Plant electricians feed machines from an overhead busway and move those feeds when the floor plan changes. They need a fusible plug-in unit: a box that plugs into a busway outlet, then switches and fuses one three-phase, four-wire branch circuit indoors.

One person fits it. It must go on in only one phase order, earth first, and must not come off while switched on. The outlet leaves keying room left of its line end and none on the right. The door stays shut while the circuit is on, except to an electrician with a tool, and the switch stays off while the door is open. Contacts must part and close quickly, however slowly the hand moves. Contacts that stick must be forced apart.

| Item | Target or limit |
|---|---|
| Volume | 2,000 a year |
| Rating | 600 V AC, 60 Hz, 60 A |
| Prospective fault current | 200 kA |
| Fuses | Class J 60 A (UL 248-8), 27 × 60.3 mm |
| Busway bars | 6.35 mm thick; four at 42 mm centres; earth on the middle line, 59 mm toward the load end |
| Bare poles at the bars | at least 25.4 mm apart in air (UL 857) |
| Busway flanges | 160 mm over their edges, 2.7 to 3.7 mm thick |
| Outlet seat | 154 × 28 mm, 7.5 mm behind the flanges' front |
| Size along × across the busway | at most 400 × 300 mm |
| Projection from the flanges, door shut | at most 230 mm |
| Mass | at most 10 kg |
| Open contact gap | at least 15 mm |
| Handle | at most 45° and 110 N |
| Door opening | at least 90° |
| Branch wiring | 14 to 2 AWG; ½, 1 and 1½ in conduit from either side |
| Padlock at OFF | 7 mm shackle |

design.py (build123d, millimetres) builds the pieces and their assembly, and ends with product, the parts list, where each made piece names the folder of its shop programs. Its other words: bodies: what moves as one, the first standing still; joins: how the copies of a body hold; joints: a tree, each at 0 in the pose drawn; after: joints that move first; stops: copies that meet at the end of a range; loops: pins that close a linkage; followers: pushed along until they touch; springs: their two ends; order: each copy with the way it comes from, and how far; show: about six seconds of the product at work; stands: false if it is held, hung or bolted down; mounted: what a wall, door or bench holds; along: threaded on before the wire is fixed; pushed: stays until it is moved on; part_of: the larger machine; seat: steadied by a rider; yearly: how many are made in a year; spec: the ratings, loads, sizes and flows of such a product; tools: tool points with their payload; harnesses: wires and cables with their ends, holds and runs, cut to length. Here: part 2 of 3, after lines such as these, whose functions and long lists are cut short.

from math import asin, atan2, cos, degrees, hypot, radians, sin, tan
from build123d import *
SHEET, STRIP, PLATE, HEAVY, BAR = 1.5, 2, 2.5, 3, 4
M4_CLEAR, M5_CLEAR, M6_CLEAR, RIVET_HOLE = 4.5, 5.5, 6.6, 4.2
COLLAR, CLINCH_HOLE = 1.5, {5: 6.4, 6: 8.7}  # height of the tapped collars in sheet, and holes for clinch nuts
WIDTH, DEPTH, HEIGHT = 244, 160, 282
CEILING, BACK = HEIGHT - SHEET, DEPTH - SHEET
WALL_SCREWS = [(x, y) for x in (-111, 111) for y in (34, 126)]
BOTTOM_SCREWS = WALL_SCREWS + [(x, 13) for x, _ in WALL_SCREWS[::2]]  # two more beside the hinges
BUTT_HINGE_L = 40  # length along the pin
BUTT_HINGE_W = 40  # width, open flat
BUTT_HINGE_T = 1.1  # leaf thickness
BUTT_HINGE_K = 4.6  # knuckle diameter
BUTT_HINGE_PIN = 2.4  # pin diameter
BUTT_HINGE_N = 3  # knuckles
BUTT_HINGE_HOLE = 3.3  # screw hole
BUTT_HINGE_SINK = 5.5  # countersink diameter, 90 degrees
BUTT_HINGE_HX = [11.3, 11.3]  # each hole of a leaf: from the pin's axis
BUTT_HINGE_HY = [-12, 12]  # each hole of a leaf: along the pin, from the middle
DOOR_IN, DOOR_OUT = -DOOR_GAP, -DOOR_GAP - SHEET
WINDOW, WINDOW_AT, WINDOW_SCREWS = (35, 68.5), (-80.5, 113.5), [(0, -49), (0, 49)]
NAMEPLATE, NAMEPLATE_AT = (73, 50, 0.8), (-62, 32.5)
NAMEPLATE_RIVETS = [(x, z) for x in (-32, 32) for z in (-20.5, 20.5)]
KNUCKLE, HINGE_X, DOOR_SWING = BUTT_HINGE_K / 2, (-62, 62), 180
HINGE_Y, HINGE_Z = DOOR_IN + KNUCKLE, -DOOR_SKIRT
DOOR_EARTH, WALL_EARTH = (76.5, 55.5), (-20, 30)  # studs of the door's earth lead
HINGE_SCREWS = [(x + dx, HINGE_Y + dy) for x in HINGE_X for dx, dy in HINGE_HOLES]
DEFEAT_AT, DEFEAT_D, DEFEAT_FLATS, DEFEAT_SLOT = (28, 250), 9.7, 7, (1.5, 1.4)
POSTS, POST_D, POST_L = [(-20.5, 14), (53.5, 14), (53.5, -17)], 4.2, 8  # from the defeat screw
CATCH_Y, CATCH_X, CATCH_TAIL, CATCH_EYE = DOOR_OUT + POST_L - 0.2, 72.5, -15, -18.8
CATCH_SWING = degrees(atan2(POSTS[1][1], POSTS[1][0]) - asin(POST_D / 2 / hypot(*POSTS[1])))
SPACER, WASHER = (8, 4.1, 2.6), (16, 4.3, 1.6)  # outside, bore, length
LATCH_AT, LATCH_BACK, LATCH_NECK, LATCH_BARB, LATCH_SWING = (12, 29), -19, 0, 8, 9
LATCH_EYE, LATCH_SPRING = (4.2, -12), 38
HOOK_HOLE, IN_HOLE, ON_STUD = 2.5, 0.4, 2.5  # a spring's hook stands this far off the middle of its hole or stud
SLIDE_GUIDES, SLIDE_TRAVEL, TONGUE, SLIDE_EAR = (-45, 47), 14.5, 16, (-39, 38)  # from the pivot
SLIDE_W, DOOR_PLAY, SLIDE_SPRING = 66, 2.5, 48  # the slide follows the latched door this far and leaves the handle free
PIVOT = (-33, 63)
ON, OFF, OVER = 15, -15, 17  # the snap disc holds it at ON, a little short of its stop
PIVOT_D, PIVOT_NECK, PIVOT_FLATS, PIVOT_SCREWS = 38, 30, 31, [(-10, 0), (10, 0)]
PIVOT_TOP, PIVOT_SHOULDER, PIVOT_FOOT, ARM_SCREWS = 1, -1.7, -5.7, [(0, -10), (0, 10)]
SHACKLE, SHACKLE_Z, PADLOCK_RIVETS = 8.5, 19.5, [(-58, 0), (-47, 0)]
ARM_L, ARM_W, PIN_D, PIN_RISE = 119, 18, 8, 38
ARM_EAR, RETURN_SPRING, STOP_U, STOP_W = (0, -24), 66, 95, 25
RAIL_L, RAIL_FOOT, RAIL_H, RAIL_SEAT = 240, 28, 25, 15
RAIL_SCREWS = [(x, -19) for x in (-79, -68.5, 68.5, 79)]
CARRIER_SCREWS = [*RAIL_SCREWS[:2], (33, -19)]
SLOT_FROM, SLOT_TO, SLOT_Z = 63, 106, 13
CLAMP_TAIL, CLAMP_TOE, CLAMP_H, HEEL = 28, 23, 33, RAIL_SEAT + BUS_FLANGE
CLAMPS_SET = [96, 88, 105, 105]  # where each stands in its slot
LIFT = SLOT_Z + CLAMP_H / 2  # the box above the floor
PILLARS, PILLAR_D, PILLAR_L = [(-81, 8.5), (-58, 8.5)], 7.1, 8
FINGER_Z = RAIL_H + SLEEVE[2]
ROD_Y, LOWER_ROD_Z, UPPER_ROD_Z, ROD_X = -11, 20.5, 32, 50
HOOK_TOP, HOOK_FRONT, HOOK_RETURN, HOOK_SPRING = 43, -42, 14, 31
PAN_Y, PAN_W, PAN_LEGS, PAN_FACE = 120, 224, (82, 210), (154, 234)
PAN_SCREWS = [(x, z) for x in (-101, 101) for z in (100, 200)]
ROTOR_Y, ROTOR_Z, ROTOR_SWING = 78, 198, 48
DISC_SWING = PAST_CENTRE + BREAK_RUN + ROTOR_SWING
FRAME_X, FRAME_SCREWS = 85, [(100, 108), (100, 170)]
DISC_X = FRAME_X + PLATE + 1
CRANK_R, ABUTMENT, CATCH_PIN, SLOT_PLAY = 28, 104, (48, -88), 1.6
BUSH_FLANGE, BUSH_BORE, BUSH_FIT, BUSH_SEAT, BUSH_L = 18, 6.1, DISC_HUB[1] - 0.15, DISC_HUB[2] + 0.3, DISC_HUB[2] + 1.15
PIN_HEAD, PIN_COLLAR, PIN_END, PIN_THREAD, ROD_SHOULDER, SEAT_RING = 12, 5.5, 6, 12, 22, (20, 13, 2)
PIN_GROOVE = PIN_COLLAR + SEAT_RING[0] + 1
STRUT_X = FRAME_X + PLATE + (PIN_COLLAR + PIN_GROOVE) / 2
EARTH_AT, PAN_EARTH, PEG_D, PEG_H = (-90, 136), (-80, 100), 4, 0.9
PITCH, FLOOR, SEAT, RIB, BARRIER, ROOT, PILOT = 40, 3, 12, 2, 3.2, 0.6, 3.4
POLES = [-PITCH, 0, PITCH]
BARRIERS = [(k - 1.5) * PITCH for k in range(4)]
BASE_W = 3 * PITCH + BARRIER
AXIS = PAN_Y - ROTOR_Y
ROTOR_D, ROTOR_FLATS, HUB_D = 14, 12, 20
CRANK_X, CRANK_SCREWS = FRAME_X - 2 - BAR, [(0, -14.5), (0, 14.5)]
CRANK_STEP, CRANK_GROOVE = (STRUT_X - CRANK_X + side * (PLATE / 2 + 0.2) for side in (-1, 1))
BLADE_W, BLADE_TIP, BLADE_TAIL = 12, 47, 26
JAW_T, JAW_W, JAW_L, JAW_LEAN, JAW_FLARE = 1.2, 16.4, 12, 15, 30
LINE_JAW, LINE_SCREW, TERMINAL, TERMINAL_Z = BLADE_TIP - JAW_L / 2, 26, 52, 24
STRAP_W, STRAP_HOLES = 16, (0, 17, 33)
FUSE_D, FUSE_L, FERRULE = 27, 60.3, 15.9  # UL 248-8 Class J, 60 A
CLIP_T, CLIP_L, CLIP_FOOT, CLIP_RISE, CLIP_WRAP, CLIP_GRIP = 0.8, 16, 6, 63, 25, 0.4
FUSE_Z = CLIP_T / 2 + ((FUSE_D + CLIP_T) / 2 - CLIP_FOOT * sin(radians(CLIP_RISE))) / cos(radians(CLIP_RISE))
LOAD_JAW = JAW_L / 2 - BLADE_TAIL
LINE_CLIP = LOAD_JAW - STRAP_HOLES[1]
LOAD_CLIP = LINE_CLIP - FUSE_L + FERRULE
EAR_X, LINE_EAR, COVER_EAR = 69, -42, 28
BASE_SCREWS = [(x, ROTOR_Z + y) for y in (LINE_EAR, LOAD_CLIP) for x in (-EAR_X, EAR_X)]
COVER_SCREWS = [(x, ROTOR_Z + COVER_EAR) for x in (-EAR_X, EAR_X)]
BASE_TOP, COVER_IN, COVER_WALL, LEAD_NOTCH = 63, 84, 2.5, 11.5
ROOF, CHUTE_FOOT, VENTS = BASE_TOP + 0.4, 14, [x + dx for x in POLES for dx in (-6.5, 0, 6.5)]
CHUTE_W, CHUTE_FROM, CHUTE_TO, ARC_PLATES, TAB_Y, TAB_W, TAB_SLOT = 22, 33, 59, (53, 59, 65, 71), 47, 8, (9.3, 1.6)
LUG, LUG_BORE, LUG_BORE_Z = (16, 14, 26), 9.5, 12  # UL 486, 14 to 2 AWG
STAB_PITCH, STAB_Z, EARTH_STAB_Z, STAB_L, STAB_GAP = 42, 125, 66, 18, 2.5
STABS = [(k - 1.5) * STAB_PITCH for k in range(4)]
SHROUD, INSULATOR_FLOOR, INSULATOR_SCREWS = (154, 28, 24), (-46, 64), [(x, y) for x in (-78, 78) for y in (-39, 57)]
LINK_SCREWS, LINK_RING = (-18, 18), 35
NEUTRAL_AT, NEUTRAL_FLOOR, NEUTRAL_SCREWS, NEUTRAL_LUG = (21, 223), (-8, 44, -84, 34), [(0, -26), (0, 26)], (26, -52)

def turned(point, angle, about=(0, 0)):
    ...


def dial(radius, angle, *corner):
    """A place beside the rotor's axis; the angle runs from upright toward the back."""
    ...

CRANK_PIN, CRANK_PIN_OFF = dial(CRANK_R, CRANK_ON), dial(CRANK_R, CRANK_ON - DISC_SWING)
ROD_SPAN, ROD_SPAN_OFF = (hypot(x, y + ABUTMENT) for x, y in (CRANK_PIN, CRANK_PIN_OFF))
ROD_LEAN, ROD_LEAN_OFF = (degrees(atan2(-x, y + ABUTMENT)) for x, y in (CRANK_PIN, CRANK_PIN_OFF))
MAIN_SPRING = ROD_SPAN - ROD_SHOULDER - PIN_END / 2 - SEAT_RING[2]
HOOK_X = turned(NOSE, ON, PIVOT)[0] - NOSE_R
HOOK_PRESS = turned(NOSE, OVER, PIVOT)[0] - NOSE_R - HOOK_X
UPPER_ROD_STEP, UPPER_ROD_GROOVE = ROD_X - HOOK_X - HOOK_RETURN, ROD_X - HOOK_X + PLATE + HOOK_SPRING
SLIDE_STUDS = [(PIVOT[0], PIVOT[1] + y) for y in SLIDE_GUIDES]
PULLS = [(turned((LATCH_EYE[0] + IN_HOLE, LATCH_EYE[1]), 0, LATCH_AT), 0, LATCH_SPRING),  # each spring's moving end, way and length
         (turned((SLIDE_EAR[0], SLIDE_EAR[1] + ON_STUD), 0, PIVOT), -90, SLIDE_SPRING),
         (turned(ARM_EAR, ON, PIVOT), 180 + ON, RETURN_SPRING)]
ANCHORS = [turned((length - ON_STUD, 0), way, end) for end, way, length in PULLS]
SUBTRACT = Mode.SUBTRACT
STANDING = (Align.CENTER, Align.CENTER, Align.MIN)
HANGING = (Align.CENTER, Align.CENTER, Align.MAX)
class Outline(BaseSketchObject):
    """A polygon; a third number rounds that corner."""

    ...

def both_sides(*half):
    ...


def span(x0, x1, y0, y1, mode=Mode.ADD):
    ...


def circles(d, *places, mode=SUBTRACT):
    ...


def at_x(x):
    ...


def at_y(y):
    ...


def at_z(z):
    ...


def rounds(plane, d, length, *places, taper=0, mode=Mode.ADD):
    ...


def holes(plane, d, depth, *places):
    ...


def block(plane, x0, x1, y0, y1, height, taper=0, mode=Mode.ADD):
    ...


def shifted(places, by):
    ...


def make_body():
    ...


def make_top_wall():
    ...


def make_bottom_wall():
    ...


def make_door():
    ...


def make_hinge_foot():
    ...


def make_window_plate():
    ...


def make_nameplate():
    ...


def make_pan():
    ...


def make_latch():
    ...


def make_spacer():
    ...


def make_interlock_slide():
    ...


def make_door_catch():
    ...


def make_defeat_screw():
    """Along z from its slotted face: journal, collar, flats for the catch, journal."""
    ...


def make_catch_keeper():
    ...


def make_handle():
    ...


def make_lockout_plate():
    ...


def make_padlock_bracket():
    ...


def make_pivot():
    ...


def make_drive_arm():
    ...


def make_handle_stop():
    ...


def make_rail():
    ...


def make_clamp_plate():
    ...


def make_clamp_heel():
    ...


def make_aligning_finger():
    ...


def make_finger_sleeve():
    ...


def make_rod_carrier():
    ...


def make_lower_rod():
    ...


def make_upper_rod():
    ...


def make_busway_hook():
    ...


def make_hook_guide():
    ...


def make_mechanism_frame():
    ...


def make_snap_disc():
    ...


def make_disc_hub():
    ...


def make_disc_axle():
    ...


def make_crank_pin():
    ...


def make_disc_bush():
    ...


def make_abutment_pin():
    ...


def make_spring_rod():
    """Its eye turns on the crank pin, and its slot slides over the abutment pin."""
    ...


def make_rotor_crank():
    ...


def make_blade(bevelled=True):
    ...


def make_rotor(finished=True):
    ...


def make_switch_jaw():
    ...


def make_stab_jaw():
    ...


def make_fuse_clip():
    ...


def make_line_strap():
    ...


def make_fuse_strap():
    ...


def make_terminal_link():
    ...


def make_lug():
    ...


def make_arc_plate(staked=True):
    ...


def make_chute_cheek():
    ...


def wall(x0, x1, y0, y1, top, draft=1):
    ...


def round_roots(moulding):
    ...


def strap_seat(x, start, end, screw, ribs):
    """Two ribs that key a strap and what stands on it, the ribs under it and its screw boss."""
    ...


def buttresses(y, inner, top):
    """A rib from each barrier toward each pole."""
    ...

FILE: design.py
def fuse_seats(y, start, end):
    for x in POLES:
        strap_seat(x, y - 9, y + STRAP_HOLES[2] + 5, y + STRAP_HOLES[2], [y - 6.5, y + 8.5, y + 24])
    for x in BARRIERS:
        wall(x - BARRIER / 2, x + BARRIER / 2, start, end, 52, 0.5)


def base_floor(start, end, ears):
    with BuildSketch() as sketch:
        span(-BASE_W / 2 - 1, BASE_W / 2 + 1, start - 0.7, end + 0.7)
        with Locations(*[(0, y) for y in ears]):
            SlotCenterToCenter(2 * EAR_X, 13)
            circles(M4_CLEAR, *both_sides((EAR_X, 0)))
    extrude(sketch.sketch, FLOOR)


def make_line_base():
    start = LINE_CLIP - 15
    with BuildPart() as base:
        base_floor(start, BASE_TOP, [LINE_EAR, COVER_EAR])
        fuse_seats(LINE_CLIP, start, -16)
        for x in BARRIERS:
            wall(x - BARRIER / 2, x + BARRIER / 2, start, BASE_TOP, AXIS, 0.5)
        wall(BARRIERS[0], BARRIERS[3], 12, 15, AXIS - BLADE_W / 2 - 1, 0.5)  # parts line from load
        for x in POLES:
            strap_seat(x, 14, BLADE_TIP, LINE_SCREW, [LINE_JAW - 6])
        buttresses(LINE_CLIP + CLIP_L / 2 + 0.2, 9.4, 40)  # the fuse's end stop
        for y, inner in ((CHUTE_FROM - RIB - 0.2, 9.4), (TAB_Y + 2, CHUTE_W / 2 + SHEET + 0.2), (CHUTE_TO + 0.2, 9.4)):  # the chute's pocket
            buttresses(y, inner, 38)
        for y in (CHUTE_FROM - 1, CHUTE_TO - 1):
            buttresses(y, 9.4, CHUTE_FOOT)
        rounds(at_z(FLOOR), 11, AXIS - FLOOR, *both_sides((EAR_X, COVER_EAR)), taper=0.5)
        for hand in (-1, 1):
            wall(hand * BARRIERS[3], hand * EAR_X, COVER_EAR - FLOOR / 2, COVER_EAR + FLOOR / 2, AXIS, 0.5)
        round_roots(base)
        for x in POLES:
            block(Plane.XY, x - LEAD_NOTCH / 2, x + LEAD_NOTCH / 2, TERMINAL - 3, BASE_TOP + 1, FLOOR + 1, mode=SUBTRACT)  # only the insulated lead leaves its cell
        block(Plane.XY, -BASE_W, BASE_W, BASE_TOP, BASE_TOP + 1, FLOOR + 1, mode=SUBTRACT)
        rounds(at_z(AXIS), M5_CLEAR + 0.7, -AXIS, *both_sides((EAR_X, COVER_EAR)), taper=0.5, mode=SUBTRACT)
        holes(at_x(-BASE_W / 2), ROTOR_D + 0.3, BASE_W, (0, AXIS))
    return base.part


def make_load_base():
    """About the load clips."""
    with BuildPart() as base:
        base_floor(-30, 27, [0])
        fuse_seats(-STRAP_HOLES[1], -30, 16)
        for x in BARRIERS:  # low at the fuse's middle, for the puller
            wall(x - BARRIER / 2, x + BARRIER / 2, -30, 27, 22, 0.5)
        for y in (-6, 4):  # they take the torque of the wire screw
            buttresses(y - STRAP_HOLES[1], LUG[0] / 2 + 0.1, 28)
        round_roots(base)
    return base.part


def cover_outside():
    front = COVER_IN + COVER_WALL
    with BuildPart() as outside:
        block(Plane.XY, -BASE_W / 2 - 0.2, BASE_W / 2 + 0.2, -15.5, ROOF + COVER_WALL, front, 0.5)
        fillet(outside.edges().group_by(Axis.Z)[-1], 2)
        for x in VENTS:  # each chute blows out behind its plates, away from the terminals and the door
            block(at_z(front), x - 1.5, x + 1.5, BASE_TOP - 1.5, ROOF + 5, ARC_PLATES[0] - front, 0.5, SUBTRACT)
    return outside.part


def make_arc_cover():
    cell = (PITCH - 1.6) / 2
    with BuildPart() as cover:
        add(cover_outside())
        block(Plane.XY, -BASE_W, BASE_W, -30, ROOF, AXIS, 0.5, SUBTRACT)  # the roof runs on and shuts the cells of the line terminals
        with BuildSketch(at_z(AXIS)):
            with Locations((0, COVER_EAR)):
                SlotCenterToCenter(2 * EAR_X, 13)
                circles(M5_CLEAR, *both_sides((EAR_X, 0)))
        extrude(amount=FLOOR)
        for x in POLES:
            block(Plane.XY, x - cell, x + cell, -13, ROOF, COVER_IN, 0.5, SUBTRACT)
            for half, high in ((7, 9), (4.5, 23)):  # over the hinge jaw and the blade's lobe
                block(at_z(AXIS), x - half, x + half, -20, -10, high, 3, SUBTRACT)
        holes(at_x(-BASE_W), ROTOR_D + 0.3, 2 * BASE_W, (0, AXIS))
    return cover.part


def make_stab_insulator():
    half, (long, wide, deep) = 2 * STAB_PITCH + 2, SHROUD
    with BuildPart() as insulator:
        with BuildSketch():
            Outline(*both_sides(*[(half, y, 4) for y in INSULATOR_FLOOR]))
        extrude(amount=FLOOR)
        block(Plane.XY, -long / 2, long / 2, -wide / 2, wide / 2, -deep, 1)  # seats on the outlet
        for k in range(-2, 3):
            wall(k * STAB_PITCH - 1.3, k * STAB_PITCH + 1.3, -31, 48, 31)
        wall(-2 * STAB_PITCH, 2 * STAB_PITCH, -31, -28.4, 31)  # keeps fingers out from under the pan
        for x in (-STAB_PITCH, 0, STAB_PITCH):
            block(at_z(-deep), x - 8, x + 8, -11, 11, deep, 0.5, SUBTRACT)
        for x in STABS:
            block(at_z(-deep), x - 11, x + 11, -STAB_L / 2 - 0.5, STAB_L / 2 + 0.5, FLOOR + deep, 0.5, SUBTRACT)  # keys the jaw by its edges
            strap_seat(x, -24, -12, LINK_SCREWS[0], [])
            strap_seat(x, 12, LINK_RING - 6, LINK_SCREWS[1], [LINK_RING - 8])
        rounds(at_z(FLOOR), 9, SEAT - FLOOR, *INSULATOR_SCREWS, taper=1)
        round_roots(insulator)
        rounds(Plane.XY, PILOT, 9.5, *INSULATOR_SCREWS, taper=0.5, mode=SUBTRACT)
    return insulator.part


def make_neutral_base():
    x, y = NEUTRAL_LUG
    with BuildPart() as base:
        with BuildSketch() as floor:
            span(*NEUTRAL_FLOOR)
            fillet(floor.vertices(), 4)
        extrude(amount=FLOOR)
        strap_seat(x, y - 24, y, y + LINK_SCREWS[0], [])
        strap_seat(x, y - 9, y + LINK_RING - 8, y + LINK_SCREWS[1], [y - 6.5, y + 8.5, y + LINK_RING - 10])
        rounds(at_z(FLOOR), 10.5, SEAT, *NEUTRAL_SCREWS, taper=1)
        round_roots(base)
        rounds(Plane.XY, 4, 12.5, *NEUTRAL_SCREWS, taper=0.5, mode=SUBTRACT)
    return base.part


# Springs: wire, outside, fitted length, free length, coils

SPRINGS = {"main": (2.2, 18.5, MAIN_SPRING, 85, 13), "hook": (0.7, 8.5, HOOK_SPRING, 56, 14),
           "latch": (0.9, 7, LATCH_SPRING, 26, 15.25), "slide": (0.7, 6, SLIDE_SPRING, 27, 25), "return": (1, 7.5, RETURN_SPRING, 40, 27.25),
           "catch": (0.5, 5.5, POSTS[0][1] + ON_STUD - CATCH_EYE - IN_HOLE, 20, 19.25)}


def make_spring(name):
    wire, outside, length, free, coils = SPRINGS[name]
    mean, bore = outside - wire, outside - 2 * wire
    if free > length:
        return make_ring(outside, bore, length)
    with BuildPart() as coil:
        add(Pos(0, 0, mean) * make_ring(outside, bore, length - 2 * mean))
        for end in (Pos(), Pos(0, 0, length) * Rot(180, 0, 360 * coils)):  # hooks
            with BuildSketch(end * Plane.XZ.location):
                with Locations((0, mean)):
                    SlotOverall(2 * mean, mean, rotation=90)
                circles(bore, (0, mean / 2))
            extrude(amount=wire / 2, both=True)
    return coil.part


# Bought parts

def make_ring(outside, bore, length):
    with BuildPart() as ring:
        Cylinder(outside / 2, length, align=STANDING)
        Hole(bore / 2)
    return ring.part


def make_pin(d, length):
    with BuildPart() as pin:
        Cylinder(d / 2, length, align=STANDING)
    return pin.part


def make_pan_screw(d, length):
    across, high = {3: (5.6, 2.4), 4: (8, 3.1), 4.2: (8, 3.5), 4.8: (9.1, 4), 5: (9.5, 3.7), 6: (12, 4.6)}[d]
    with BuildPart() as screw:
        Cylinder(across / 2, high, align=STANDING)
        fillet(screw.edges().sort_by(Axis.Z)[-1], 0.6 * high)
        Cylinder(d / 2, length, align=HANGING)
        with BuildSketch(at_z(high)):
            Rectangle(d, d / 5)
            Rectangle(d / 5, d)
        extrude(amount=-high / 2, mode=SUBTRACT)
    return screw.part


def socket(z, across, depth):
    with BuildSketch(at_z(z)) as sketch:
        RegularPolygon(across / 2, 6, major_radius=False)
    extrude(sketch.sketch, -depth, mode=SUBTRACT)


def make_cap_screw():
    with BuildPart() as screw:
        Cylinder(4.25, 5, align=STANDING)
        Cylinder(2.5, 10, align=HANGING)
        socket(5, 4, 2.5)
    return screw.part


def make_countersunk_screw(d):
    with BuildPart() as screw:
        Cone(d / 2, 1.12 * d, 0.62 * d, align=HANGING)
        Cylinder(d / 2, 10, align=HANGING)
        socket(0, (d + 1) / 2, 1.8)
    return screw.part


def make_set_screw():
    with BuildPart() as screw:
        Cylinder(4, 16, align=HANGING)
        socket(0, 4, 3)
    return screw.part


def make_lock_nut(d):
    across, high, ring = {4: (7, 3.2, 1.8), 5: (8, 4.7, 1.5), 6: (10, 5.2, 1.8)}[d]
    with BuildPart() as nut:
        with BuildSketch():
            RegularPolygon(across / 2, 6, major_radius=False)
        extrude(amount=high)
        rounds(at_z(high), 0.9 * across, ring)
        Hole(d / 2)
    return nut.part


def make_flange_nut():
    with BuildPart() as nut:
        with BuildSketch():
            RegularPolygon(3.5, 6, major_radius=False)
        extrude(amount=4.6)
        Cylinder(5, 0.8, align=STANDING)
        Hole(2)
    return nut.part


def make_clinch_nut(d):
    across, high = {5: (8.7, 2), 6: (11, 4)}[d]
    with BuildPart() as nut:
        Cylinder(across / 2, high, align=STANDING)
        Cylinder(CLINCH_HOLE[d] / 2, 0.9, align=HANGING)
        Hole(d / 2)
    return nut.part


def make_rivet(d, grip):
    with BuildPart() as rivet:
        rounds(Plane.XY, 1.75 * d, 0.6 * d)
        rounds(at_z(-grip), 1.75 * d, -0.6 * d)
        Cylinder(d / 2, grip, align=HANGING)
        fillet([rivet.edges().sort_by(Axis.Z)[k] for k in (0, -1)], 0.58 * d)
    return rivet.part


def make_e_clip():
    with BuildPart() as clip:
        add(make_ring(9, 4, 0.7))
        block(Plane.XY, 0, 5, -1.6, 1.6, 0.7, mode=SUBTRACT)
    return clip.part


def make_fuse():
    with BuildPart() as fuse:
        Cylinder(FUSE_D / 2 - 0.5, FUSE_L)
        with Locations(*[(0, 0, end * (FUSE_L - FERRULE) / 2) for end in (-1, 1)]):
            Cylinder(FUSE_D / 2, FERRULE)
    return fuse.part


def butt_hinge_helper(side, knuckles):
    pitch = BUTT_HINGE_L / BUTT_HINGE_N
    leaf_w = BUTT_HINGE_W / 2 - BUTT_HINGE_K / 2 - 0.2
    with BuildPart() as leaf:
        with Locations((side * (BUTT_HINGE_W - leaf_w) / 2, 0, BUTT_HINGE_T / 2)):
            Box(leaf_w, BUTT_HINGE_L, BUTT_HINGE_T)
        fillet(leaf.edges().filter_by(Axis.Z).group_by(Axis.X)[-1 if side > 0 else 0], BUTT_HINGE_T / 2)
        for k in knuckles:
            y = -BUTT_HINGE_L / 2 + (k + 0.5) * pitch
            wide = pitch - 0.15 * (0 < k < BUTT_HINGE_N - 1)  # play between the knuckles
            with Locations((side * (BUTT_HINGE_K / 4 + 0.1), y, BUTT_HINGE_T / 2)):
                Box(BUTT_HINGE_K / 2 + 0.2, wide, BUTT_HINGE_T)
            with Locations(Location((0, y, BUTT_HINGE_K / 2), (90, 0, 0))):
                Cylinder(BUTT_HINGE_K / 2, wide)
        with Locations(*[(side * x, y, BUTT_HINGE_T) for x, y in zip(BUTT_HINGE_HX, BUTT_HINGE_HY)]):
            CounterSinkHole(BUTT_HINGE_HOLE / 2, BUTT_HINGE_SINK / 2, counter_sink_angle=90)
    return leaf.part


def make_butt_hinge_fixed_leaf():
    with BuildPart() as leaf:
        add(butt_hinge_helper(-1, range(0, BUTT_HINGE_N, 2)))
        with Locations(Location((0, -BUTT_HINGE_L / 2, BUTT_HINGE_K / 2), (90, 0, 0)), Location((0, BUTT_HINGE_L / 2, BUTT_HINGE_K / 2), (90, 0, 0))):
            Cylinder(BUTT_HINGE_PIN / 2 + 0.12, 0.8, mode=Mode.SUBTRACT)
        with Locations(Location((0, 0, BUTT_HINGE_K / 2), (90, 0, 0))):
            Cylinder(BUTT_HINGE_PIN / 2, BUTT_HINGE_L)  # the pin, pressed tight in this leaf
    return leaf.part


def make_butt_hinge_moving_leaf():
    with BuildPart() as leaf:
        add(butt_hinge_helper(1, range(1, BUTT_HINGE_N, 2)))
        with Locations(Location((0, 0, BUTT_HINGE_K / 2), (90, 0, 0))):
            Cylinder(BUTT_HINGE_PIN / 2 + 0.03, BUTT_HINGE_L, mode=Mode.SUBTRACT)
    return leaf.part


# Where things stand
BOX = Pos(0, 0, LIFT)
FLIP, TO_FRONT, TO_BACK, TO_RIGHT = Rot(180, 0, 0), Rot(90, 0, 0), Rot(-90, 0, 0), Plane.YZ.location
TOP, UNDER_TOP = BOX * Pos(0, 0, HEIGHT), BOX * Pos(0, 0, CEILING)
HANDLE, PADLOCK = (TOP * Pos(*PIVOT) * Rot(0, 0, angle) for angle in (ON, OFF))
STOPS = [UNDER_TOP * Pos(*PIVOT) * Rot(0, 0, angle) * Pos(STOP_U, 0) * Rot(0, 0, turn) for angle, turn in ((OFF, 180), (OVER, 0))]
RAIL, LOW_RAIL = TOP * Pos(0, DEPTH), BOX * Pos(0, DEPTH) * Rot(0, 180, 0)
RODS = [RAIL * Pos(ROD_X, ROD_Y, z) * TO_RIGHT for z in (LOWER_ROD_Z, UPPER_ROD_Z)]
CLAMPS = [rail * Pos(0, 0, SLOT_Z) * TO_FRONT * Rot(0, 0, turn) * Pos(-x, 0)
          for rail, turn, x in zip((RAIL, RAIL, LOW_RAIL, LOW_RAIL), (0, 180, 180, 0), CLAMPS_SET)]
DOOR = BOX * at_y(DOOR_OUT).location
DEFEAT = DOOR * Pos(*DEFEAT_AT)
HINGES = [BOX * Pos(x, HINGE_Y, HINGE_Z) for x in HINGE_X]
PAN, REAR = BOX * at_y(PAN_Y).location, BOX * at_y(DEPTH).location
EARTH_STAB = REAR * Pos(0, EARTH_STAB_Z, SHEET)  # it stands 12 further out than the others: it makes first and breaks last
EARTH_STUDS = [DOOR * Pos(*DOOR_EARTH) * FLIP, BOX * Pos(*WALL_EARTH), PAN * Pos(*PAN_EARTH, -SHEET), *[EARTH_STAB * Pos(x, 0, -SHEET) for x in LINK_SCREWS]]
SWITCH = PAN * Pos(0, ROTOR_Z)
ROTOR = SWITCH * Pos(0, 0, AXIS)
INSULATOR = REAR * Pos(0, STAB_Z, SHEET)
NEUTRAL = BOX * Pos(SHEET - WIDTH / 2, *NEUTRAL_AT) * TO_RIGHT
SNAP = BOX * Pos(0, ROTOR_Y, ROTOR_Z) * TO_RIGHT
ABUTMENT_AT = SNAP * Pos(0, -ABUTMENT, FRAME_X + PLATE)
CRANK_AT = SNAP * Pos(*CRANK_PIN, CRANK_X)
SPRING_ROD = SNAP * Pos(*CRANK_PIN, STRUT_X - PLATE / 2) * Rot(0, 0, 180 + ROD_LEAN)
DRIVE_PIN = HANDLE * Pos(ARM_L - BAR, 0, ROTOR_Z + PIN_RISE - HEIGHT) * TO_RIGHT
LINKS = [*[INSULATOR * Pos(x, 0, SEAT) for x in STABS], NEUTRAL * Pos(*NEUTRAL_LUG, SEAT), EARTH_STAB * Rot(0, 0, 90)]
STAB_FEET = [*LINKS[:4], EARTH_STAB]
STRAPS = [SWITCH * Pos(x, y, SEAT) for y in (LINE_CLIP, LOAD_CLIP - STRAP_HOLES[1]) for x in POLES]
JAWS = [SWITCH * Pos(x, y, SEAT + STRIP) for y in (LINE_JAW, LOAD_JAW) for x in POLES]
CLIPS = [SWITCH * Pos(x, y, SEAT + STRIP) for y in (LINE_CLIP, LOAD_CLIP) for x in POLES]
LUG_SEATS = [*[(place, STRIP) for place in STRAPS[3:]], (PAN * Pos(*EARTH_AT, -SHEET), SHEET), (LINKS[4], STRIP)]  # load, earth, neutral
TERMINALS = [*[link * Pos(0, LINK_RING, STRIP) for link in LINKS], *[SWITCH * Pos(x, TERMINAL, TERMINAL_Z) * TO_BACK for x in POLES]]
STRAP_SCREWS = [*[link * Pos(0, y) for link in LINKS[:5] for y in LINK_SCREWS], *[strap * Pos(0, STRAP_HOLES[2]) for strap in STRAPS],
                *[SWITCH * Pos(x, LINE_SCREW, SEAT) for x in POLES]]
SPACERS = [UNDER_TOP * Pos(*LATCH_AT, -2 * WASHER[2]) * FLIP, *[UNDER_TOP * Pos(p) * FLIP for p in SLIDE_STUDS]]
SLIDE = UNDER_TOP * Pos(*PIVOT, -STRIP - 0.3)
PULL_AT = [UNDER_TOP * Pos(*end, -drop) * Rot(0, 0, way + 180) * Pos(-length, 0) * TO_RIGHT for (end, way, length), drop in zip(PULLS, (4.5, 6.2, 6.2))]
MAIN_AT = SPRING_ROD * Pos(0, ROD_SHOULDER, PLATE / 2) * TO_BACK
HOOK_AT = RODS[1] * Pos(0, 0, -UPPER_ROD_GROOVE)
CATCH_AT = DEFEAT * Pos(POSTS[0][0], POSTS[0][1] + ON_STUD, -4.3) * TO_FRONT * Rot(3.7, 0, 0)
RING = 1  # room for a ring terminal under its screw

if __name__ == "__main__":
    rail, e_clip, spacer, washer = make_rail(), make_e_clip(), make_spacer(), make_ring(*WASHER)
    m4x8, m5x8, forming_screw = make_pan_screw(4, 8), make_pan_screw(5, 8), make_pan_screw(4, 10)

    def copies(piece, places):
        return [place * piece for place in places]

    assembly = Compound(children=[
        BOX * make_body(),  # Body-1
        TOP * make_top_wall(),  # Top wall-1
        BOX * make_bottom_wall(),  # Bottom wall-1
        *copies(m5x8, [TOP * Pos(p) for p in WALL_SCREWS] + [BOX * Pos(p) * FLIP for p in BOTTOM_SCREWS]),  # Wall screw
        BOX * make_door(),  # Door-1
        *copies(make_butt_hinge_moving_leaf(), [place * Pos(0, -KNUCKLE) * TO_BACK * Rot(0, 0, -90) for place in HINGES]),  # Hinge door leaf
        *copies(make_butt_hinge_fixed_leaf(), [place * Pos(0, KNUCKLE) * TO_FRONT * Rot(0, 0, -90) for place in HINGES]),  # Hinge box leaf
        *copies(make_hinge_foot(), HINGES),  # Hinge foot
        *copies(make_pin(4, 10), EARTH_STUDS),  # Earth stud
        *copies(make_flange_nut(), [place * Pos(0, 0, SHEET + t) for place, t in zip(EARTH_STUDS, [RING] * 3 + [STRIP] * 2)]),  # Earth nut
        *copies(m4x8, [BOX * Pos(*p, -SHEET) * FLIP for p in HINGE_SCREWS]),  # Hinge screw
        DOOR * Pos(*WINDOW_AT, -2 * SHEET) * make_window_plate(),  # Window plate-1
        *copies(make_pan_screw(4.2, 9.5), [DOOR * Pos(p) for p in shifted(WINDOW_SCREWS, WINDOW_AT)]),  # Window screw
        DOOR * Pos(*NAMEPLATE_AT) * make_nameplate(),  # Nameplate-1
        *copies(make_rivet(2.5, 2.3), [DOOR * Pos(*p, NAMEPLATE[2]) for p in shifted(NAMEPLATE_RIVETS, NAMEPLATE_AT)]),  # Nameplate rivet
        *copies(make_ring(POST_D, 3, POST_L), [DEFEAT * Pos(p) * FLIP for p in POSTS]),  # Door standoff
        DEFEAT * FLIP * make_defeat_screw(),  # Defeat screw-1
        BOX * Pos(DEFEAT_AT[0], 0, DEFEAT_AT[1]) * make_door_catch(),  # Door catch-1
        CATCH_AT * make_spring("catch"),  # Catch spring-1
        DEFEAT * Pos(0, 0, -POST_L - STRIP) * make_catch_keeper(),  # Catch keeper-1
        *copies(make_pan_screw(3, 6), [DEFEAT * Pos(*p, -POST_L - STRIP) * FLIP for p in POSTS]),  # Keeper screw
        *copies(make_pin(4, 16), [TOP * Pos(p) * FLIP for p in (LATCH_AT, *SLIDE_STUDS)]),  # Pivot stud
        *copies(make_pin(4, 18), [TOP * Pos(p) * FLIP for p in ANCHORS] + [SLIDE * Pos(*SLIDE_EAR, STRIP) * FLIP]),  # Spring stud
        *copies(make_handle_stop(), STOPS),  # Handle stop
        *copies(spacer, SPACERS),  # Spacer
        *copies(washer, [place * Pos(0, 0, SPACER[2]) for place in SPACERS] + [SPACERS[0] * Pos(0, 0, -k * WASHER[2]) for k in (2, 1)]),  # Large washer
        *copies(make_lock_nut(4), [place * Pos(0, 0, SPACER[2] + WASHER[2]) for place in SPACERS]),  # Stud nut
        *copies(make_lock_nut(4), [TOP * Pos(*p, -12) * FLIP for p in ANCHORS + shifted([SLIDE_EAR], PIVOT)]),  # Stud nut
        UNDER_TOP * Pos(*LATCH_AT, -2 * WASHER[2] - PLATE - 0.05) * make_latch(),  # Latch-1
        SLIDE * make_interlock_slide(),  # Interlock slide-1
        PULL_AT[0] * make_spring("latch"),  # Latch spring-1
        PULL_AT[1] * make_spring("slide"),  # Slide spring-1
        PULL_AT[2] * make_spring("return"),  # Return spring-1
        HANDLE * make_handle(),  # Handle-1
        HANDLE * make_lockout_plate(),  # Lockout plate-1
        HANDLE * Rot(0, 0, -OFF) * make_pivot(),  # Pivot-1
        HANDLE * make_ring(40, PIVOT_NECK + 0.4, 0.8),  # Thrust washer-1
        HANDLE * make_drive_arm(),  # Drive arm-1
        *copies(make_cap_screw(), [HANDLE * Pos(*p, PIVOT_TOP + 2 * PLATE) for p in PIVOT_SCREWS]),  # Handle screw
        *copies(make_countersunk_screw(5), [HANDLE * Pos(*p, PIVOT_FOOT - BAR) * FLIP for p in ARM_SCREWS]),  # Arm screw
        DRIVE_PIN * make_pin(PIN_D, 20),  # Drive pin-1
        PADLOCK * make_padlock_bracket(),  # Padlock bracket-1
        *copies(make_rivet(4, PLATE + SHEET), [PADLOCK * Pos(*p, PLATE) for p in PADLOCK_RIVETS]),  # Bracket rivet
        *copies(rail, [RAIL, LOW_RAIL]),  # Rail
        *copies(m5x8, [RAIL * Pos(*p, STRIP + PLATE) for p in CARRIER_SCREWS] + [RAIL * Pos(*p, STRIP) for p in RAIL_SCREWS[2:]]),  # Rail screw
        *copies(m5x8, [LOW_RAIL * Pos(*p, STRIP) for p in RAIL_SCREWS]),  # Rail screw
        *copies(make_clamp_plate(), [place * Pos(0, 0, -HEEL - HEAVY) for place in CLAMPS]),  # Clamp plate
        *copies(make_clamp_heel(), [place * Pos(0, 0, -HEEL) for place in CLAMPS]),  # Clamp heel
        *copies(make_clinch_nut(6), [place * Pos(0, 0, -HEEL - HEAVY) * FLIP for place in CLAMPS]),  # Clamp nut
        *copies(make_ring(12, 6.4, 1.6), [place * Pos(0, 0, STRIP) for place in CLAMPS]),  # Clamp washer
        *copies(make_pan_screw(6, 30), [place * Pos(0, 0, STRIP + 1.6) for place in CLAMPS]),  # Clamp screw
        *copies(make_ring(PILLAR_D, 4, PILLAR_L), [RAIL * Pos(*p, RAIL_H - STRIP) for p in PILLARS]),  # Rail standoff
        *copies(make_finger_sleeve(), [RAIL * Pos(*p, RAIL_H) for p in PILLARS]),  # Finger sleeve
        RAIL * make_aligning_finger(),  # Aligning finger-1
        *copies(make_countersunk_screw(4), [RAIL * Pos(*p, FINGER_Z + HEAVY) for p in PILLARS]),  # Finger screw
        RAIL * make_rod_carrier(),  # Rod carrier-1
        RODS[0] * make_lower_rod(),  # Lower rod-1
        RODS[1] * make_upper_rod(),  # Upper rod-1
        *copies(make_lock_nut(5), [place * Pos(0, 0, PLATE) for place in RODS]),  # Rod nut
        RAIL * Pos(HOOK_X, 0) * make_busway_hook(),  # Busway hook-1
        RAIL * Pos(HOOK_X, 0) * make_hook_guide(),  # Hook guide-1
        HOOK_AT * make_spring("hook"),  # Hook spring-1
        *copies(e_clip, [HOOK_AT * Pos(0, 0, -0.7), ABUTMENT_AT * Pos(0, 0, PIN_GROOVE), CRANK_AT * Pos(0, 0, CRANK_GROOVE)]),  # E-clip
        BOX * Pos(0, PAN_Y) * make_pan(),  # Pan-1
        *copies(m5x8, [REAR * Pos(p) * FLIP for p in PAN_SCREWS]),  # Pan screw
        SNAP * Pos(0, 0, FRAME_X) * make_mechanism_frame(),  # Mechanism frame-1
        *copies(m5x8, [PAN * Pos(*p, PLATE) for p in FRAME_SCREWS]),  # Frame screw
        SNAP * Pos(0, 0, FRAME_X) * make_disc_axle(),  # Disc axle-1
        SNAP * Pos(0, 0, FRAME_X + PLATE) * make_disc_bush(),  # Disc bush-1
        SNAP * Pos(0, 0, DISC_X) * make_snap_disc(),  # Snap disc-1
        SNAP * Pos(0, 0, DISC_X) * make_disc_hub(),  # Disc hub-1
        SNAP * Pos(0, 0, FRAME_X + PLATE + BUSH_L) * make_ring(18, 6.4, 1.6),  # Disc washer-1
        *copies(make_lock_nut(6), [SNAP * Pos(0, 0, FRAME_X + PLATE + BUSH_L + 1.6), SNAP * Pos(0, -ABUTMENT, FRAME_X) * FLIP]),  # Lock nut
        CRANK_AT * make_crank_pin(),  # Crank pin-1
        SNAP * Pos(*dial(*CATCH_PIN), CRANK_X) * make_pin(PIN_D, 24),  # Catch pin-1
        SPRING_ROD * make_spring_rod(),  # Spring rod-1
        MAIN_AT * make_spring("main"),  # Main spring-1
        MAIN_AT * Pos(0, 0, MAIN_SPRING) * make_ring(*SEAT_RING),  # Seat washer-1
        ABUTMENT_AT * make_abutment_pin(),  # Abutment pin-1
        SNAP * Pos(0, 0, CRANK_X) * make_rotor_crank(),  # Rotor crank-1
        ROTOR * make_rotor(),  # Rotor-1
        *copies(make_blade(), [ROTOR * Pos(x, 0) * TO_RIGHT for x in POLES]),  # Contact blade
        *copies(m4x8, [SNAP * Pos(*p, CRANK_X - BAR) * FLIP for p in CRANK_SCREWS]),  # Crank screw
        SWITCH * make_line_base(),  # Line base-1
        SWITCH * Pos(0, LOAD_CLIP) * make_load_base(),  # Load base-1
        *copies(m4x8, [PAN * Pos(*p, FLOOR) for p in BASE_SCREWS[:4]]),  # Base screw
        SWITCH * make_arc_cover(),  # Arc cover-1
        *copies(make_pan_screw(5, 50), [PAN * Pos(*p, AXIS + FLOOR) for p in COVER_SCREWS]),  # Cover screw
        *copies(make_arc_plate(), [SWITCH * Pos(x, 0, z) for x in POLES for z in ARC_PLATES]),  # Arc plate
        *copies(make_chute_cheek(), [SWITCH * Pos(x + dx, 0) * TO_RIGHT for x in POLES for dx in (-CHUTE_W / 2 - SHEET, CHUTE_W / 2)]),  # Chute cheek
        *copies(make_line_strap(), [SWITCH * Pos(x, 0) for x in POLES]),  # Line strap
        *copies(make_fuse_strap(), STRAPS),  # Fuse strap
        *copies(make_terminal_link(), LINKS),  # Terminal link
        *copies(forming_screw, [place * Pos(0, 0, STRIP) for place in STRAP_SCREWS]),  # Strap screw
        *copies(make_switch_jaw(), JAWS),  # Switch jaw
        *copies(make_stab_jaw(), [foot * FLIP for foot in STAB_FEET]),  # Stab jaw
        *copies(make_rivet(4, STRIP + JAW_T), [place * Pos(0, 0, JAW_T) for place in JAWS] + [foot * Pos(0, 0, STRIP) for foot in STAB_FEET]),  # Jaw rivet
        *copies(make_fuse_clip(), CLIPS),  # Fuse clip
        *copies(make_rivet(4, STRIP + CLIP_T), [place * Pos(0, 0, CLIP_T) for place in CLIPS]),  # Clip rivet
        *copies(make_fuse(), [place * Pos(0, (FERRULE - FUSE_L) / 2, FUSE_Z) * TO_BACK for place in CLIPS[:3]]),  # Fuse
        *copies(make_lug(), [place * Pos(0, 0, t) for place, t in LUG_SEATS]),  # Lug
        *copies(m4x8, [place * FLIP for place, _ in LUG_SEATS]),  # Lug screw
        *copies(make_set_screw(), [place * Pos(0, 0, t + LUG[2] + 5) for place, t in LUG_SEATS]),  # Wire screw
        *copies(make_clinch_nut(5), [place * Pos(0, 0, -STRIP) * FLIP for place in TERMINALS]),  # Terminal nut
        *copies(m5x8, [place * Pos(0, 0, RING) for place in TERMINALS]),  # Terminal screw
        INSULATOR * make_stab_insulator(),  # Stab insulator-1
        *copies(forming_screw, [INSULATOR * Pos(*p, -SHEET) * FLIP for p in INSULATOR_SCREWS]),  # Insulator screw
        NEUTRAL * make_neutral_base(),  # Neutral base-1
        *copies(make_pan_screw(4.8, 13), [NEUTRAL * Pos(*p, -SHEET) * FLIP for p in NEUTRAL_SCREWS]),  # Side screw
    ])


def at(place, *offset):
    return list((place * Pos(*offset or (0, 0, 0))).position)


def named(piece, *numbers):
    return [f"{piece}-{n}" for n in numbers]


def every(piece, last, first=1):
    return named(piece, *range(first, last + 1))


def made(material, finish, *names, **more):
    return {name: {"folder": name.lower().replace(" ", "_"), "material": material, "finish": finish, **more} for name in names}


def bought(what, *names, finish="zinc steel", **more):
    return {name: {"bought": what, "finish": finish, **more} for name in names}


def male(d, pitch, length):
    return [{"male": True, "d": d, "pitch": pitch, "from": [0, 0, 0], "to": [0, 0, -length]}]


def put(way, travel, *copies):
    return {"put": list(copies), "from": way, "travel": travel}


def group(name, first, *steps):
    return {"group": name, "steps": [{"put": [first]}, *steps]}


def joint(name, kind, on, place, axis, travel, **more):
    return {"name": name, "type": kind, "on": on, "moves": name, "at": at(place), "axis": axis, "range": travel, **more}


def spring(copy, name, place, first, second):
    return {"copy": copy, "from": [first, at(place)], "to": [second, at(place, 0, 0, SPRINGS[name][2])]}


def lead(net, colour, stab, terminal, strap, after, out, row, length, *through):
    return {"name": f"Lead {net}", "after": "Insulator screw-4",
            "ends": {"stab": {"on": f"Terminal link-{stab + 1}", "by": "ring M5", "at": at(TERMINALS[stab]), "out": UP, "row": FRONT, "amps": 70, "mm2": 22},
                     "line": {"on": strap, "after": after, "by": "ring M5", "at": at(TERMINALS[terminal]), "out": out, "row": row, "amps": 70, "mm2": 22}},
            "runs": [["stab", length, *[at(BOX, *p) for p in through], "line"]],
            "wires": [[net, "stab.1", "line.1", f"AWG4 {colour} 600 V", 60]]}


LEFT, RIGHT, FRONT, BEHIND, DOWN, UP = [-1, 0, 0], [1, 0, 0], [0, -1, 0], [0, 1, 0], [0, 0, -1], [0, 0, 1]
DOWN_ROD, ALONG_ARM = [0, *turned((0, -1), ROD_LEAN)], [*turned((1, 0), ON), 0]
GREY, ZINC, BUTT_HINGE = "#a3a8a7 paint", "zinc steel", "butt hinge 40 x 40 x 1.1, steel, 2 screws a leaf, 4 kg a pair"

product = {
    "name": "Fusible busway plug-in unit, 60 A, 600 V",
    "yearly": 2000,
    "pieces": {
        **made("steel DC01", GREY, "Body", "Top wall", "Bottom wall", "Door", "Window plate", "Hinge foot", "Handle stop"),
        **made("aluminium 5052-H32", "aluminium", "Nameplate"),
        **made("galvanised steel DX51D", ZINC, "Pan", "Catch keeper"),
        **made("steel DC01", ZINC, "Clamp heel"),
        **made("steel DC01", ZINC, "Arc plate", set=True),
        **made("mild steel S235", ZINC, "Latch", "Lockout plate", "Padlock bracket", "Drive arm", "Clamp plate",
               "Aligning finger", "Rod carrier", "Hook guide", "Mechanism frame", "Spring rod", "Rotor crank", "Disc hub", "Crank pin"),
        **made("structural steel S355", ZINC, "Handle", "Interlock slide", "Door catch", "Snap disc", "Rail", "Busway hook"),
        **made("free-cutting steel 11SMnPb30", ZINC, "Pivot", "Spacer", "Finger sleeve", "Defeat screw", "Lower rod", "Upper rod", "Abutment pin", "Disc axle"),
        **made("brass C360", "brass", "Disc bush"),
        **made("spring steel", "blackened steel", "Main spring", "Return spring", "Latch spring"),
        **made("stainless steel 304", "stainless steel", "Slide spring", "Hook spring", "Catch spring"),
        **made("copper ETP", "silver", "Contact blade"),  # the copper is half-hard and the beryllium copper mill-hardened C17410, 50% IACS
        **made("copper ETP", "tin", "Line strap", "Fuse strap", "Terminal link"),
        **made("beryllium copper", "silver", "Switch jaw", "Stab jaw"),
        **made("beryllium copper", "tin", "Fuse clip", flexible=True),
        **made("aluminium 6101-T6", "tin", "Lug"),
        **made("BMC", "#8c2a20 plastic", "Rotor"),
        **made("PBT-GF30 V0", "black plastic", "Line base", "Load base", "Neutral base", "Stab insulator"),
        **made("PBT-GF30 V0", "dark grey plastic", "Arc cover"),
        **made("GPO-3 laminate", "#8c2a20 plastic", "Chute cheek"),
        **bought("Class J cartridge fuse 60 A 600 V 200 kA, 27 x 60.3", "Fuse", finish="brass", material="brass", grams=90),  # brass caps on an insulating, sand-filled tube
        **bought(BUTT_HINGE, "Hinge door leaf", finish=GREY, material="mild steel", grams=7.6),
        **bought(BUTT_HINGE, "Hinge box leaf", finish=GREY, material="mild steel", grams=9.7),
        **bought("pan head screw M5 x 8 with captive toothed washer", "Wall screw", "Rail screw", "Pan screw", "Frame screw",
                 material="steel", grams=3, threads=male(5, 0.8, 8)),  # the teeth cut the paint and bond the case; captive washers are drawn as part of the head
        **bought("pan head screw M4 x 8 with captive conical washer", "Hinge screw", "Base screw", "Lug screw", "Crank screw", material="steel", grams=1.8, threads=male(4, 0.7, 8)),
        **bought("ISO7045 M3x6", "Keeper screw"),  # this screw and the next five come with a locking patch
        **bought("ISO7045 M5x50", "Cover screw"),
        **bought("ISO7045 M6x30", "Clamp screw"),
        **bought("ISO4762 M5x10", "Handle screw"),
        **bought("ISO10642 M5x10", "Arm screw"),
        **bought("ISO10642 M4x10", "Finger screw"),
        **bought("ISO4026 M8x16", "Wire screw"),
        **bought("TAPPING 4.2x9.5", "Window screw"),
        **bought("TAPPING 4.8x13", "Side screw"),
        **bought("terminal screw M5 x 8 with captive conical washer", "Terminal screw", material="steel", grams=3, threads=male(5, 0.8, 8)),
        **bought("thread-forming screw for plastics 4 x 10", "Strap screw", "Insulator screw", material="steel", grams=1.6, threads=male(4, -1.8, 10)),
        **bought("STUD M4x16", "Pivot stud"),
        **bought("STUD M4x18", "Spring stud"),
        **bought("STUD M4x10", "Earth stud"),
        **bought("STANDOFF M3x8", "Door standoff"),
        **bought("STANDOFF M4x8", "Rail standoff"),
        **bought("CLINCH M5", "Terminal nut"),
        **bought("CLINCH M6", "Clamp nut"),
        **bought("ISO10511 M4", "Stud nut"),
        **bought("ISO7040 M5", "Rod nut"),
        **bought("serrated flange nut M4, class 8, zinc plated", "Earth nut", material="steel, class 8", grams=1.5,
                 threads=[{"male": False, "d": 4, "pitch": 0.7, "from": [0, 0, 0], "to": [0, 0, 4.6]}]),
        **bought("ISO7040 M6", "Lock nut"),
        **bought("ISO7089 M6", "Clamp washer"),
        **bought("ISO2338 8x24", "Catch pin", finish="steel", material="mild steel"),  # both are listed as bought, bare; after brazing they are plated with their levers
        **bought("ISO2338 8x20", "Drive pin", finish="steel", material="mild steel"),
        **bought("DIN6799 4", "E-clip"),
        **bought("RIVET 2.5x2.3", "Nameplate rivet", finish="aluminium"),
        **bought("RIVET 4x4", "Bracket rivet"),
        **bought("RIVET 4x3.2", "Jaw rivet", finish="copper", material="copper"),
        **bought("RIVET 4x2.8", "Clip rivet", finish="copper", material="copper"),
        **bought("washer 4.3 x 16 x 1.6", "Large washer", material="steel", grams=2.3),

        **bought("large or penny washer ISO7093 M6, 18 x 1.6, zinc steel", "Disc washer", material="steel", grams=2.8),
        **bought("small washer ISO 7092 M12, 13 x 20 x 2", "Seat washer", material="steel", grams=2.8),
        **bought("nylon washer 30.4 x 40 x 0.8", "Thrust washer", finish="black plastic", material="PA6", grams=0.5),
    },
    "bodies": {
        "frame": ["Body-1"],
        "handle": ["Handle-1", "Lockout plate-1", "Pivot-1", "Drive arm-1", "Drive pin-1", *every("Handle screw", 2), *every("Arm screw", 2)],
        "disc": ["Snap disc-1", "Disc hub-1", "Crank pin-1", "E-clip-3"],
        "rotor": ["Rotor-1", "Rotor crank-1", "Catch pin-1", *every("Crank screw", 2), *every("Contact blade", 3)],
        "rod": ["Spring rod-1"],
        "seat": ["Seat washer-1", "Main spring-1"],
        "hook": ["Busway hook-1", "Hook guide-1"],
        "latch": ["Latch-1"],
        "interlock": ["Interlock slide-1", "Spring stud-4", "Stud nut-7"],
        "door": ["Door-1", "Window plate-1", "Nameplate-1", "Catch keeper-1", "Catch spring-1", *every("Hinge door leaf", 2), *every("Window screw", 2),
                 *every("Nameplate rivet", 4), *every("Door standoff", 3), *every("Keeper screw", 3), "Earth stud-1", "Earth nut-1"],
        "defeat": ["Door catch-1", "Defeat screw-1"],
        **{f"clamp {n}": [f"Clamp {part}-{n}" for part in ("plate", "heel", "nut", "screw", "washer")] for n in range(1, 5)},
    },
    "joins": [
        *[[leaf, "Door-1", "weld"] for leaf in every("Hinge door leaf", 2)],  # spot welds
        *[[leaf, foot, "weld"] for leaf, foot in zip(every("Hinge box leaf", 2), every("Hinge foot", 2))],  # spot welds
        *[[stop, "Top wall-1", "weld"] for stop in every("Handle stop", 2)],  # spot welds
        *[[heel, plate, "weld"] for heel, plate in zip(every("Clamp heel", 4), every("Clamp plate", 4))],  # spot welds, one each side of the screw
        ["Hook guide-1", "Busway hook-1", "weld"],  # plug welds
        *[[stud, "Top wall-1", "press"] for stud in every("Pivot stud", 3) + every("Spring stud", 3)],  # every press is a clinch: the sheet flows into a groove under a toothed head
        *[[nut, plate, "press"] for nut, plate in zip(every("Clamp nut", 4), every("Clamp plate", 4))],
        *[[stud, sheet, "press"] for stud, sheet in zip(every("Earth stud", 5), ("Door-1", "Bottom wall-1", "Pan-1", "Body-1", "Body-1"))],
        *[[post, "Door-1", "press"] for post in every("Door standoff", 3)],
        *[[post, "Rail-1", "press"] for post in every("Rail standoff", 2)],
        *[[nut, strap, "press"] for nut, strap in zip(every("Terminal nut", 9), every("Terminal link", 6) + every("Line strap", 3))],
        ["Spring stud-4", "Interlock slide-1", "press"],
        ["Crank pin-1", "Snap disc-1", "braze"], ["Disc hub-1", "Snap disc-1", "braze"], ["Catch pin-1", "Rotor crank-1", "braze"], ["Drive pin-1", "Drive arm-1", "braze"],
        *[["Rotor-1", blade, "overmould"] for blade in every("Contact blade", 3)],
        *[[plate, cheek, "stake"] for n in (1, 2, 3) for plate in every("Arc plate", 4 * n, 4 * n - 3) for cheek in named("Chute cheek", 2 * n - 1, 2 * n)],
        *[[f"Fuse clip-{clip}", f"Fuse-{n}", "clamp"] for n in (1, 2, 3) for clip in (n, n + 3)],
    ],
    "joints": [
        joint("handle", "hinge", "frame", HANDLE, UP, [OFF - ON, OVER - ON]),
        joint("disc", "hinge", "frame", SNAP * Pos(0, 0, DISC_X), RIGHT, [0, DISC_SWING]),
        joint("rotor", "hinge", "frame", SNAP, RIGHT, [-1, ROTOR_SWING + 1], holds_by=["Switch jaw-4", "Contact blade-1"]),
        joint("rod", "hinge", "disc", SPRING_ROD, RIGHT, [ROD_LEAN_OFF - ROD_LEAN - DISC_SWING, 0]),
        joint("seat", "slide", "rod", MAIN_AT * Pos(0, 0, MAIN_SPRING), DOWN_ROD, [ABUTMENT - CRANK_R - ROD_SPAN - 0.5, ROD_SPAN_OFF - ROD_SPAN + 0.5]),
        joint("hook", "slide", "frame", RODS[0] * Pos(0, 0, HOOK_X - ROD_X), RIGHT, [HOOK_PRESS - 0.5, HOOK_RETURN]),
        joint("latch", "hinge", "frame", SPACERS[0], UP, [-LATCH_SWING, 0]),
        joint("interlock", "slide", "frame", SPACERS[1], FRONT, [0, SLIDE_TRAVEL]),
        joint("door", "hinge", "frame", HINGES[0], RIGHT, [0, DOOR_SWING], after={"handle": OFF - ON, "disc": DISC_SWING, "latch": -LATCH_SWING},
              holds_by="hand"),  # the latch holds it shut; a hand lets it down, and it hangs with no stop
        joint("defeat", "hinge", "door", DEFEAT, FRONT, [0, CATCH_SWING]),
        *[joint(f"clamp {n}", "slide", "frame", place, out, [SLOT_FROM - x, SLOT_TO - x], holds_by=[f"Clamp heel-{n}", f"Rail-{(n + 1) // 2}"])
          for n, place, x, out in zip(range(1, 5), CLAMPS, CLAMPS_SET, [LEFT, RIGHT] * 2)],  # each screw also turns, and draws its toe onto the busway's flange
    ],
    "stops": [{"joint": name, "at": value, "between": pair} for name, value, *pair in [
        ("handle", OFF - ON, "Drive arm-1", "Handle stop-1"), ("handle", OVER - ON, "Drive arm-1", "Handle stop-2"),
        *[("disc", end, "Crank pin-1", "Mechanism frame-1") for end in (0, DISC_SWING)],
        *[("rotor", end, "Catch pin-1", "Mechanism frame-1") for end in (-1, ROTOR_SWING + 1)],
        ("latch", 0, "Latch-1", "Top wall-1"), ("latch", -LATCH_SWING, "Latch-1", "Top wall-1"),
        ("door", 0, "Door-1", "Top wall-1"),
        ("defeat", 0, "Door catch-1", "Door standoff-3"), ("defeat", CATCH_SWING, "Door catch-1", "Door standoff-2"),
        *[(f"clamp {n}", end - x, f"Clamp screw-{n}", f"Rail-{(n + 1) // 2}") for n, x in enumerate(CLAMPS_SET, 1) for end in (SLOT_FROM, SLOT_TO)]]],
    "loops": [{"between": ["rod", "frame"], "type": "slot", "at": at(SNAP, 0, -ABUTMENT, STRUT_X), "axis": RIGHT, "along": DOWN_ROD}],
    "followers": [
        {"joint": "disc", "between": ["Snap disc-1", "Drive pin-1"], "pushed": True},  # the hand takes it over dead centre; the main spring then throws it to the end of the frame's slot
        {"joint": "rotor", "between": ["Rotor crank-1", "Crank pin-1"], "pushed": True},
        {"joint": "seat", "between": ["Seat washer-1", "Abutment pin-1"], "toward": 1},
        {"joint": "hook", "between": ["Busway hook-1", "Handle-1"], "toward": 1},
        {"joint": "interlock", "between": ["Interlock slide-1", "Door-1", "Pivot-1"], "toward": 1},
    ],
    "springs": [
        spring("Main spring-1", "main", MAIN_AT, "rod", "seat"),
        spring("Latch spring-1", "latch", PULL_AT[0], "frame", "latch"),
        spring("Slide spring-1", "slide", PULL_AT[1], "frame", "interlock"),
        spring("Return spring-1", "return", PULL_AT[2], "frame", "handle"),
        spring("Hook spring-1", "hook", HOOK_AT, "frame", "hook"),
        spring("Catch spring-1", "catch", CATCH_AT, "door", "defeat"),
    ],
    "harnesses": [
        *[lead(f"L{n}", colour, n, n + 5, f"Line strap-{n}", "Pan screw-4", BEHIND, UP, 115, ((STABS[n] + POLES[n - 1]) / 2, 146, 220))
          for n, colour in enumerate(("brown", "orange", "yellow"), 1)],
        lead("N", "white", 0, 4, "Terminal link-5", "Side screw-2", UP, RIGHT, 195, (-86, 141, 222), (-103, 95, 255)),
        {"name": "Busway earth", "after": "Pan screw-4",
         "ends": {"stab": {"on": "Terminal link-6", "by": "ring M5", "at": at(TERMINALS[5]), "out": LEFT, "row": FRONT},
                  "pan": {"on": "Earth stud-3", "by": "ring M4", "at": at(EARTH_STUDS[2], 0, 0, SHEET), "out": DOWN, "row": FRONT}},
         "runs": [["stab", 70, at(BOX, -72, 138, 66), "pan"]],
         "wires": [["PE", "stab.1", "pan.1", "AWG10 green-yellow"]]},
        {"name": "Door earth", "after": "Bottom wall-1",  # the door's ring goes under its nut while the door hangs open
         "ends": {"door": {"on": "Earth stud-1", "by": "ring M4", "at": at(EARTH_STUDS[0], 0, 0, SHEET), "out": LEFT, "row": BEHIND},
                  "box": {"on": "Earth stud-2", "by": "ring M4", "at": at(EARTH_STUDS[1], 0, 0, SHEET), "out": RIGHT, "row": UP}},
         "runs": [{"via": ["box", 195, at(BOX, 15, 25, 45), "door"], "cover": "green sleeve"}],
         "wires": [["PE", "box.1", "door.1", "AWG10 green-yellow flex"]]},
    ],
    "order": [
        group("disc", "Snap disc-1", put(RIGHT, 30, "Crank pin-1", "Disc hub-1")),
        group("crank", "Rotor crank-1", put(RIGHT, 30, "Catch pin-1")),
        group("arm", "Drive arm-1", put(ALONG_ARM, 20, "Drive pin-1"), put(UP, 15, "Pivot-1"), put(DOWN, 20, *every("Arm screw", 2))),
        {"put": ["Body-1"]},
        put(BEHIND, 15, *every("Earth stud", 5, 4)),
        *[group(f"stab {n}", f"Terminal link-{n}", put(BEHIND, 20, f"Terminal nut-{n}", f"Stab jaw-{n}"), put(FRONT, 20, f"Jaw rivet-{n + 6}")) for n in range(1, 5)],
        group("stabs", "Stab insulator-1", *[put(FRONT, 70, f"@stab {n}") for n in range(1, 5)], put(FRONT, 40, *every("Strap screw", 8))),
        put(FRONT, 200, "@stabs"),
        put(BEHIND, 20, *every("Insulator screw", 4)),
        put(FRONT, 160, *every("Terminal screw", 4)),
        group("earth stab", "Terminal link-6", put(BEHIND, 20, "Terminal nut-6", "Stab jaw-5"), put(FRONT, 20, "Jaw rivet-11")),
        put(FRONT, 220, "@earth stab"),
        put(FRONT, 160, *every("Earth nut", 5, 4)),

        *[group(f"line {n}", f"Line strap-{n}", put(DOWN, 10, f"Terminal nut-{n + 6}"), put(FRONT, 20, f"Switch jaw-{n}"), put(BEHIND, 6, f"Jaw rivet-{n}")) for n in (1, 2, 3)],
        *[group(f"middle {n}", f"Fuse strap-{n}", put(FRONT, 20, f"Switch jaw-{n + 3}", f"Fuse clip-{n}"), put(BEHIND, 20, f"Jaw rivet-{n + 3}", f"Clip rivet-{n}")) for n in (1, 2, 3)],
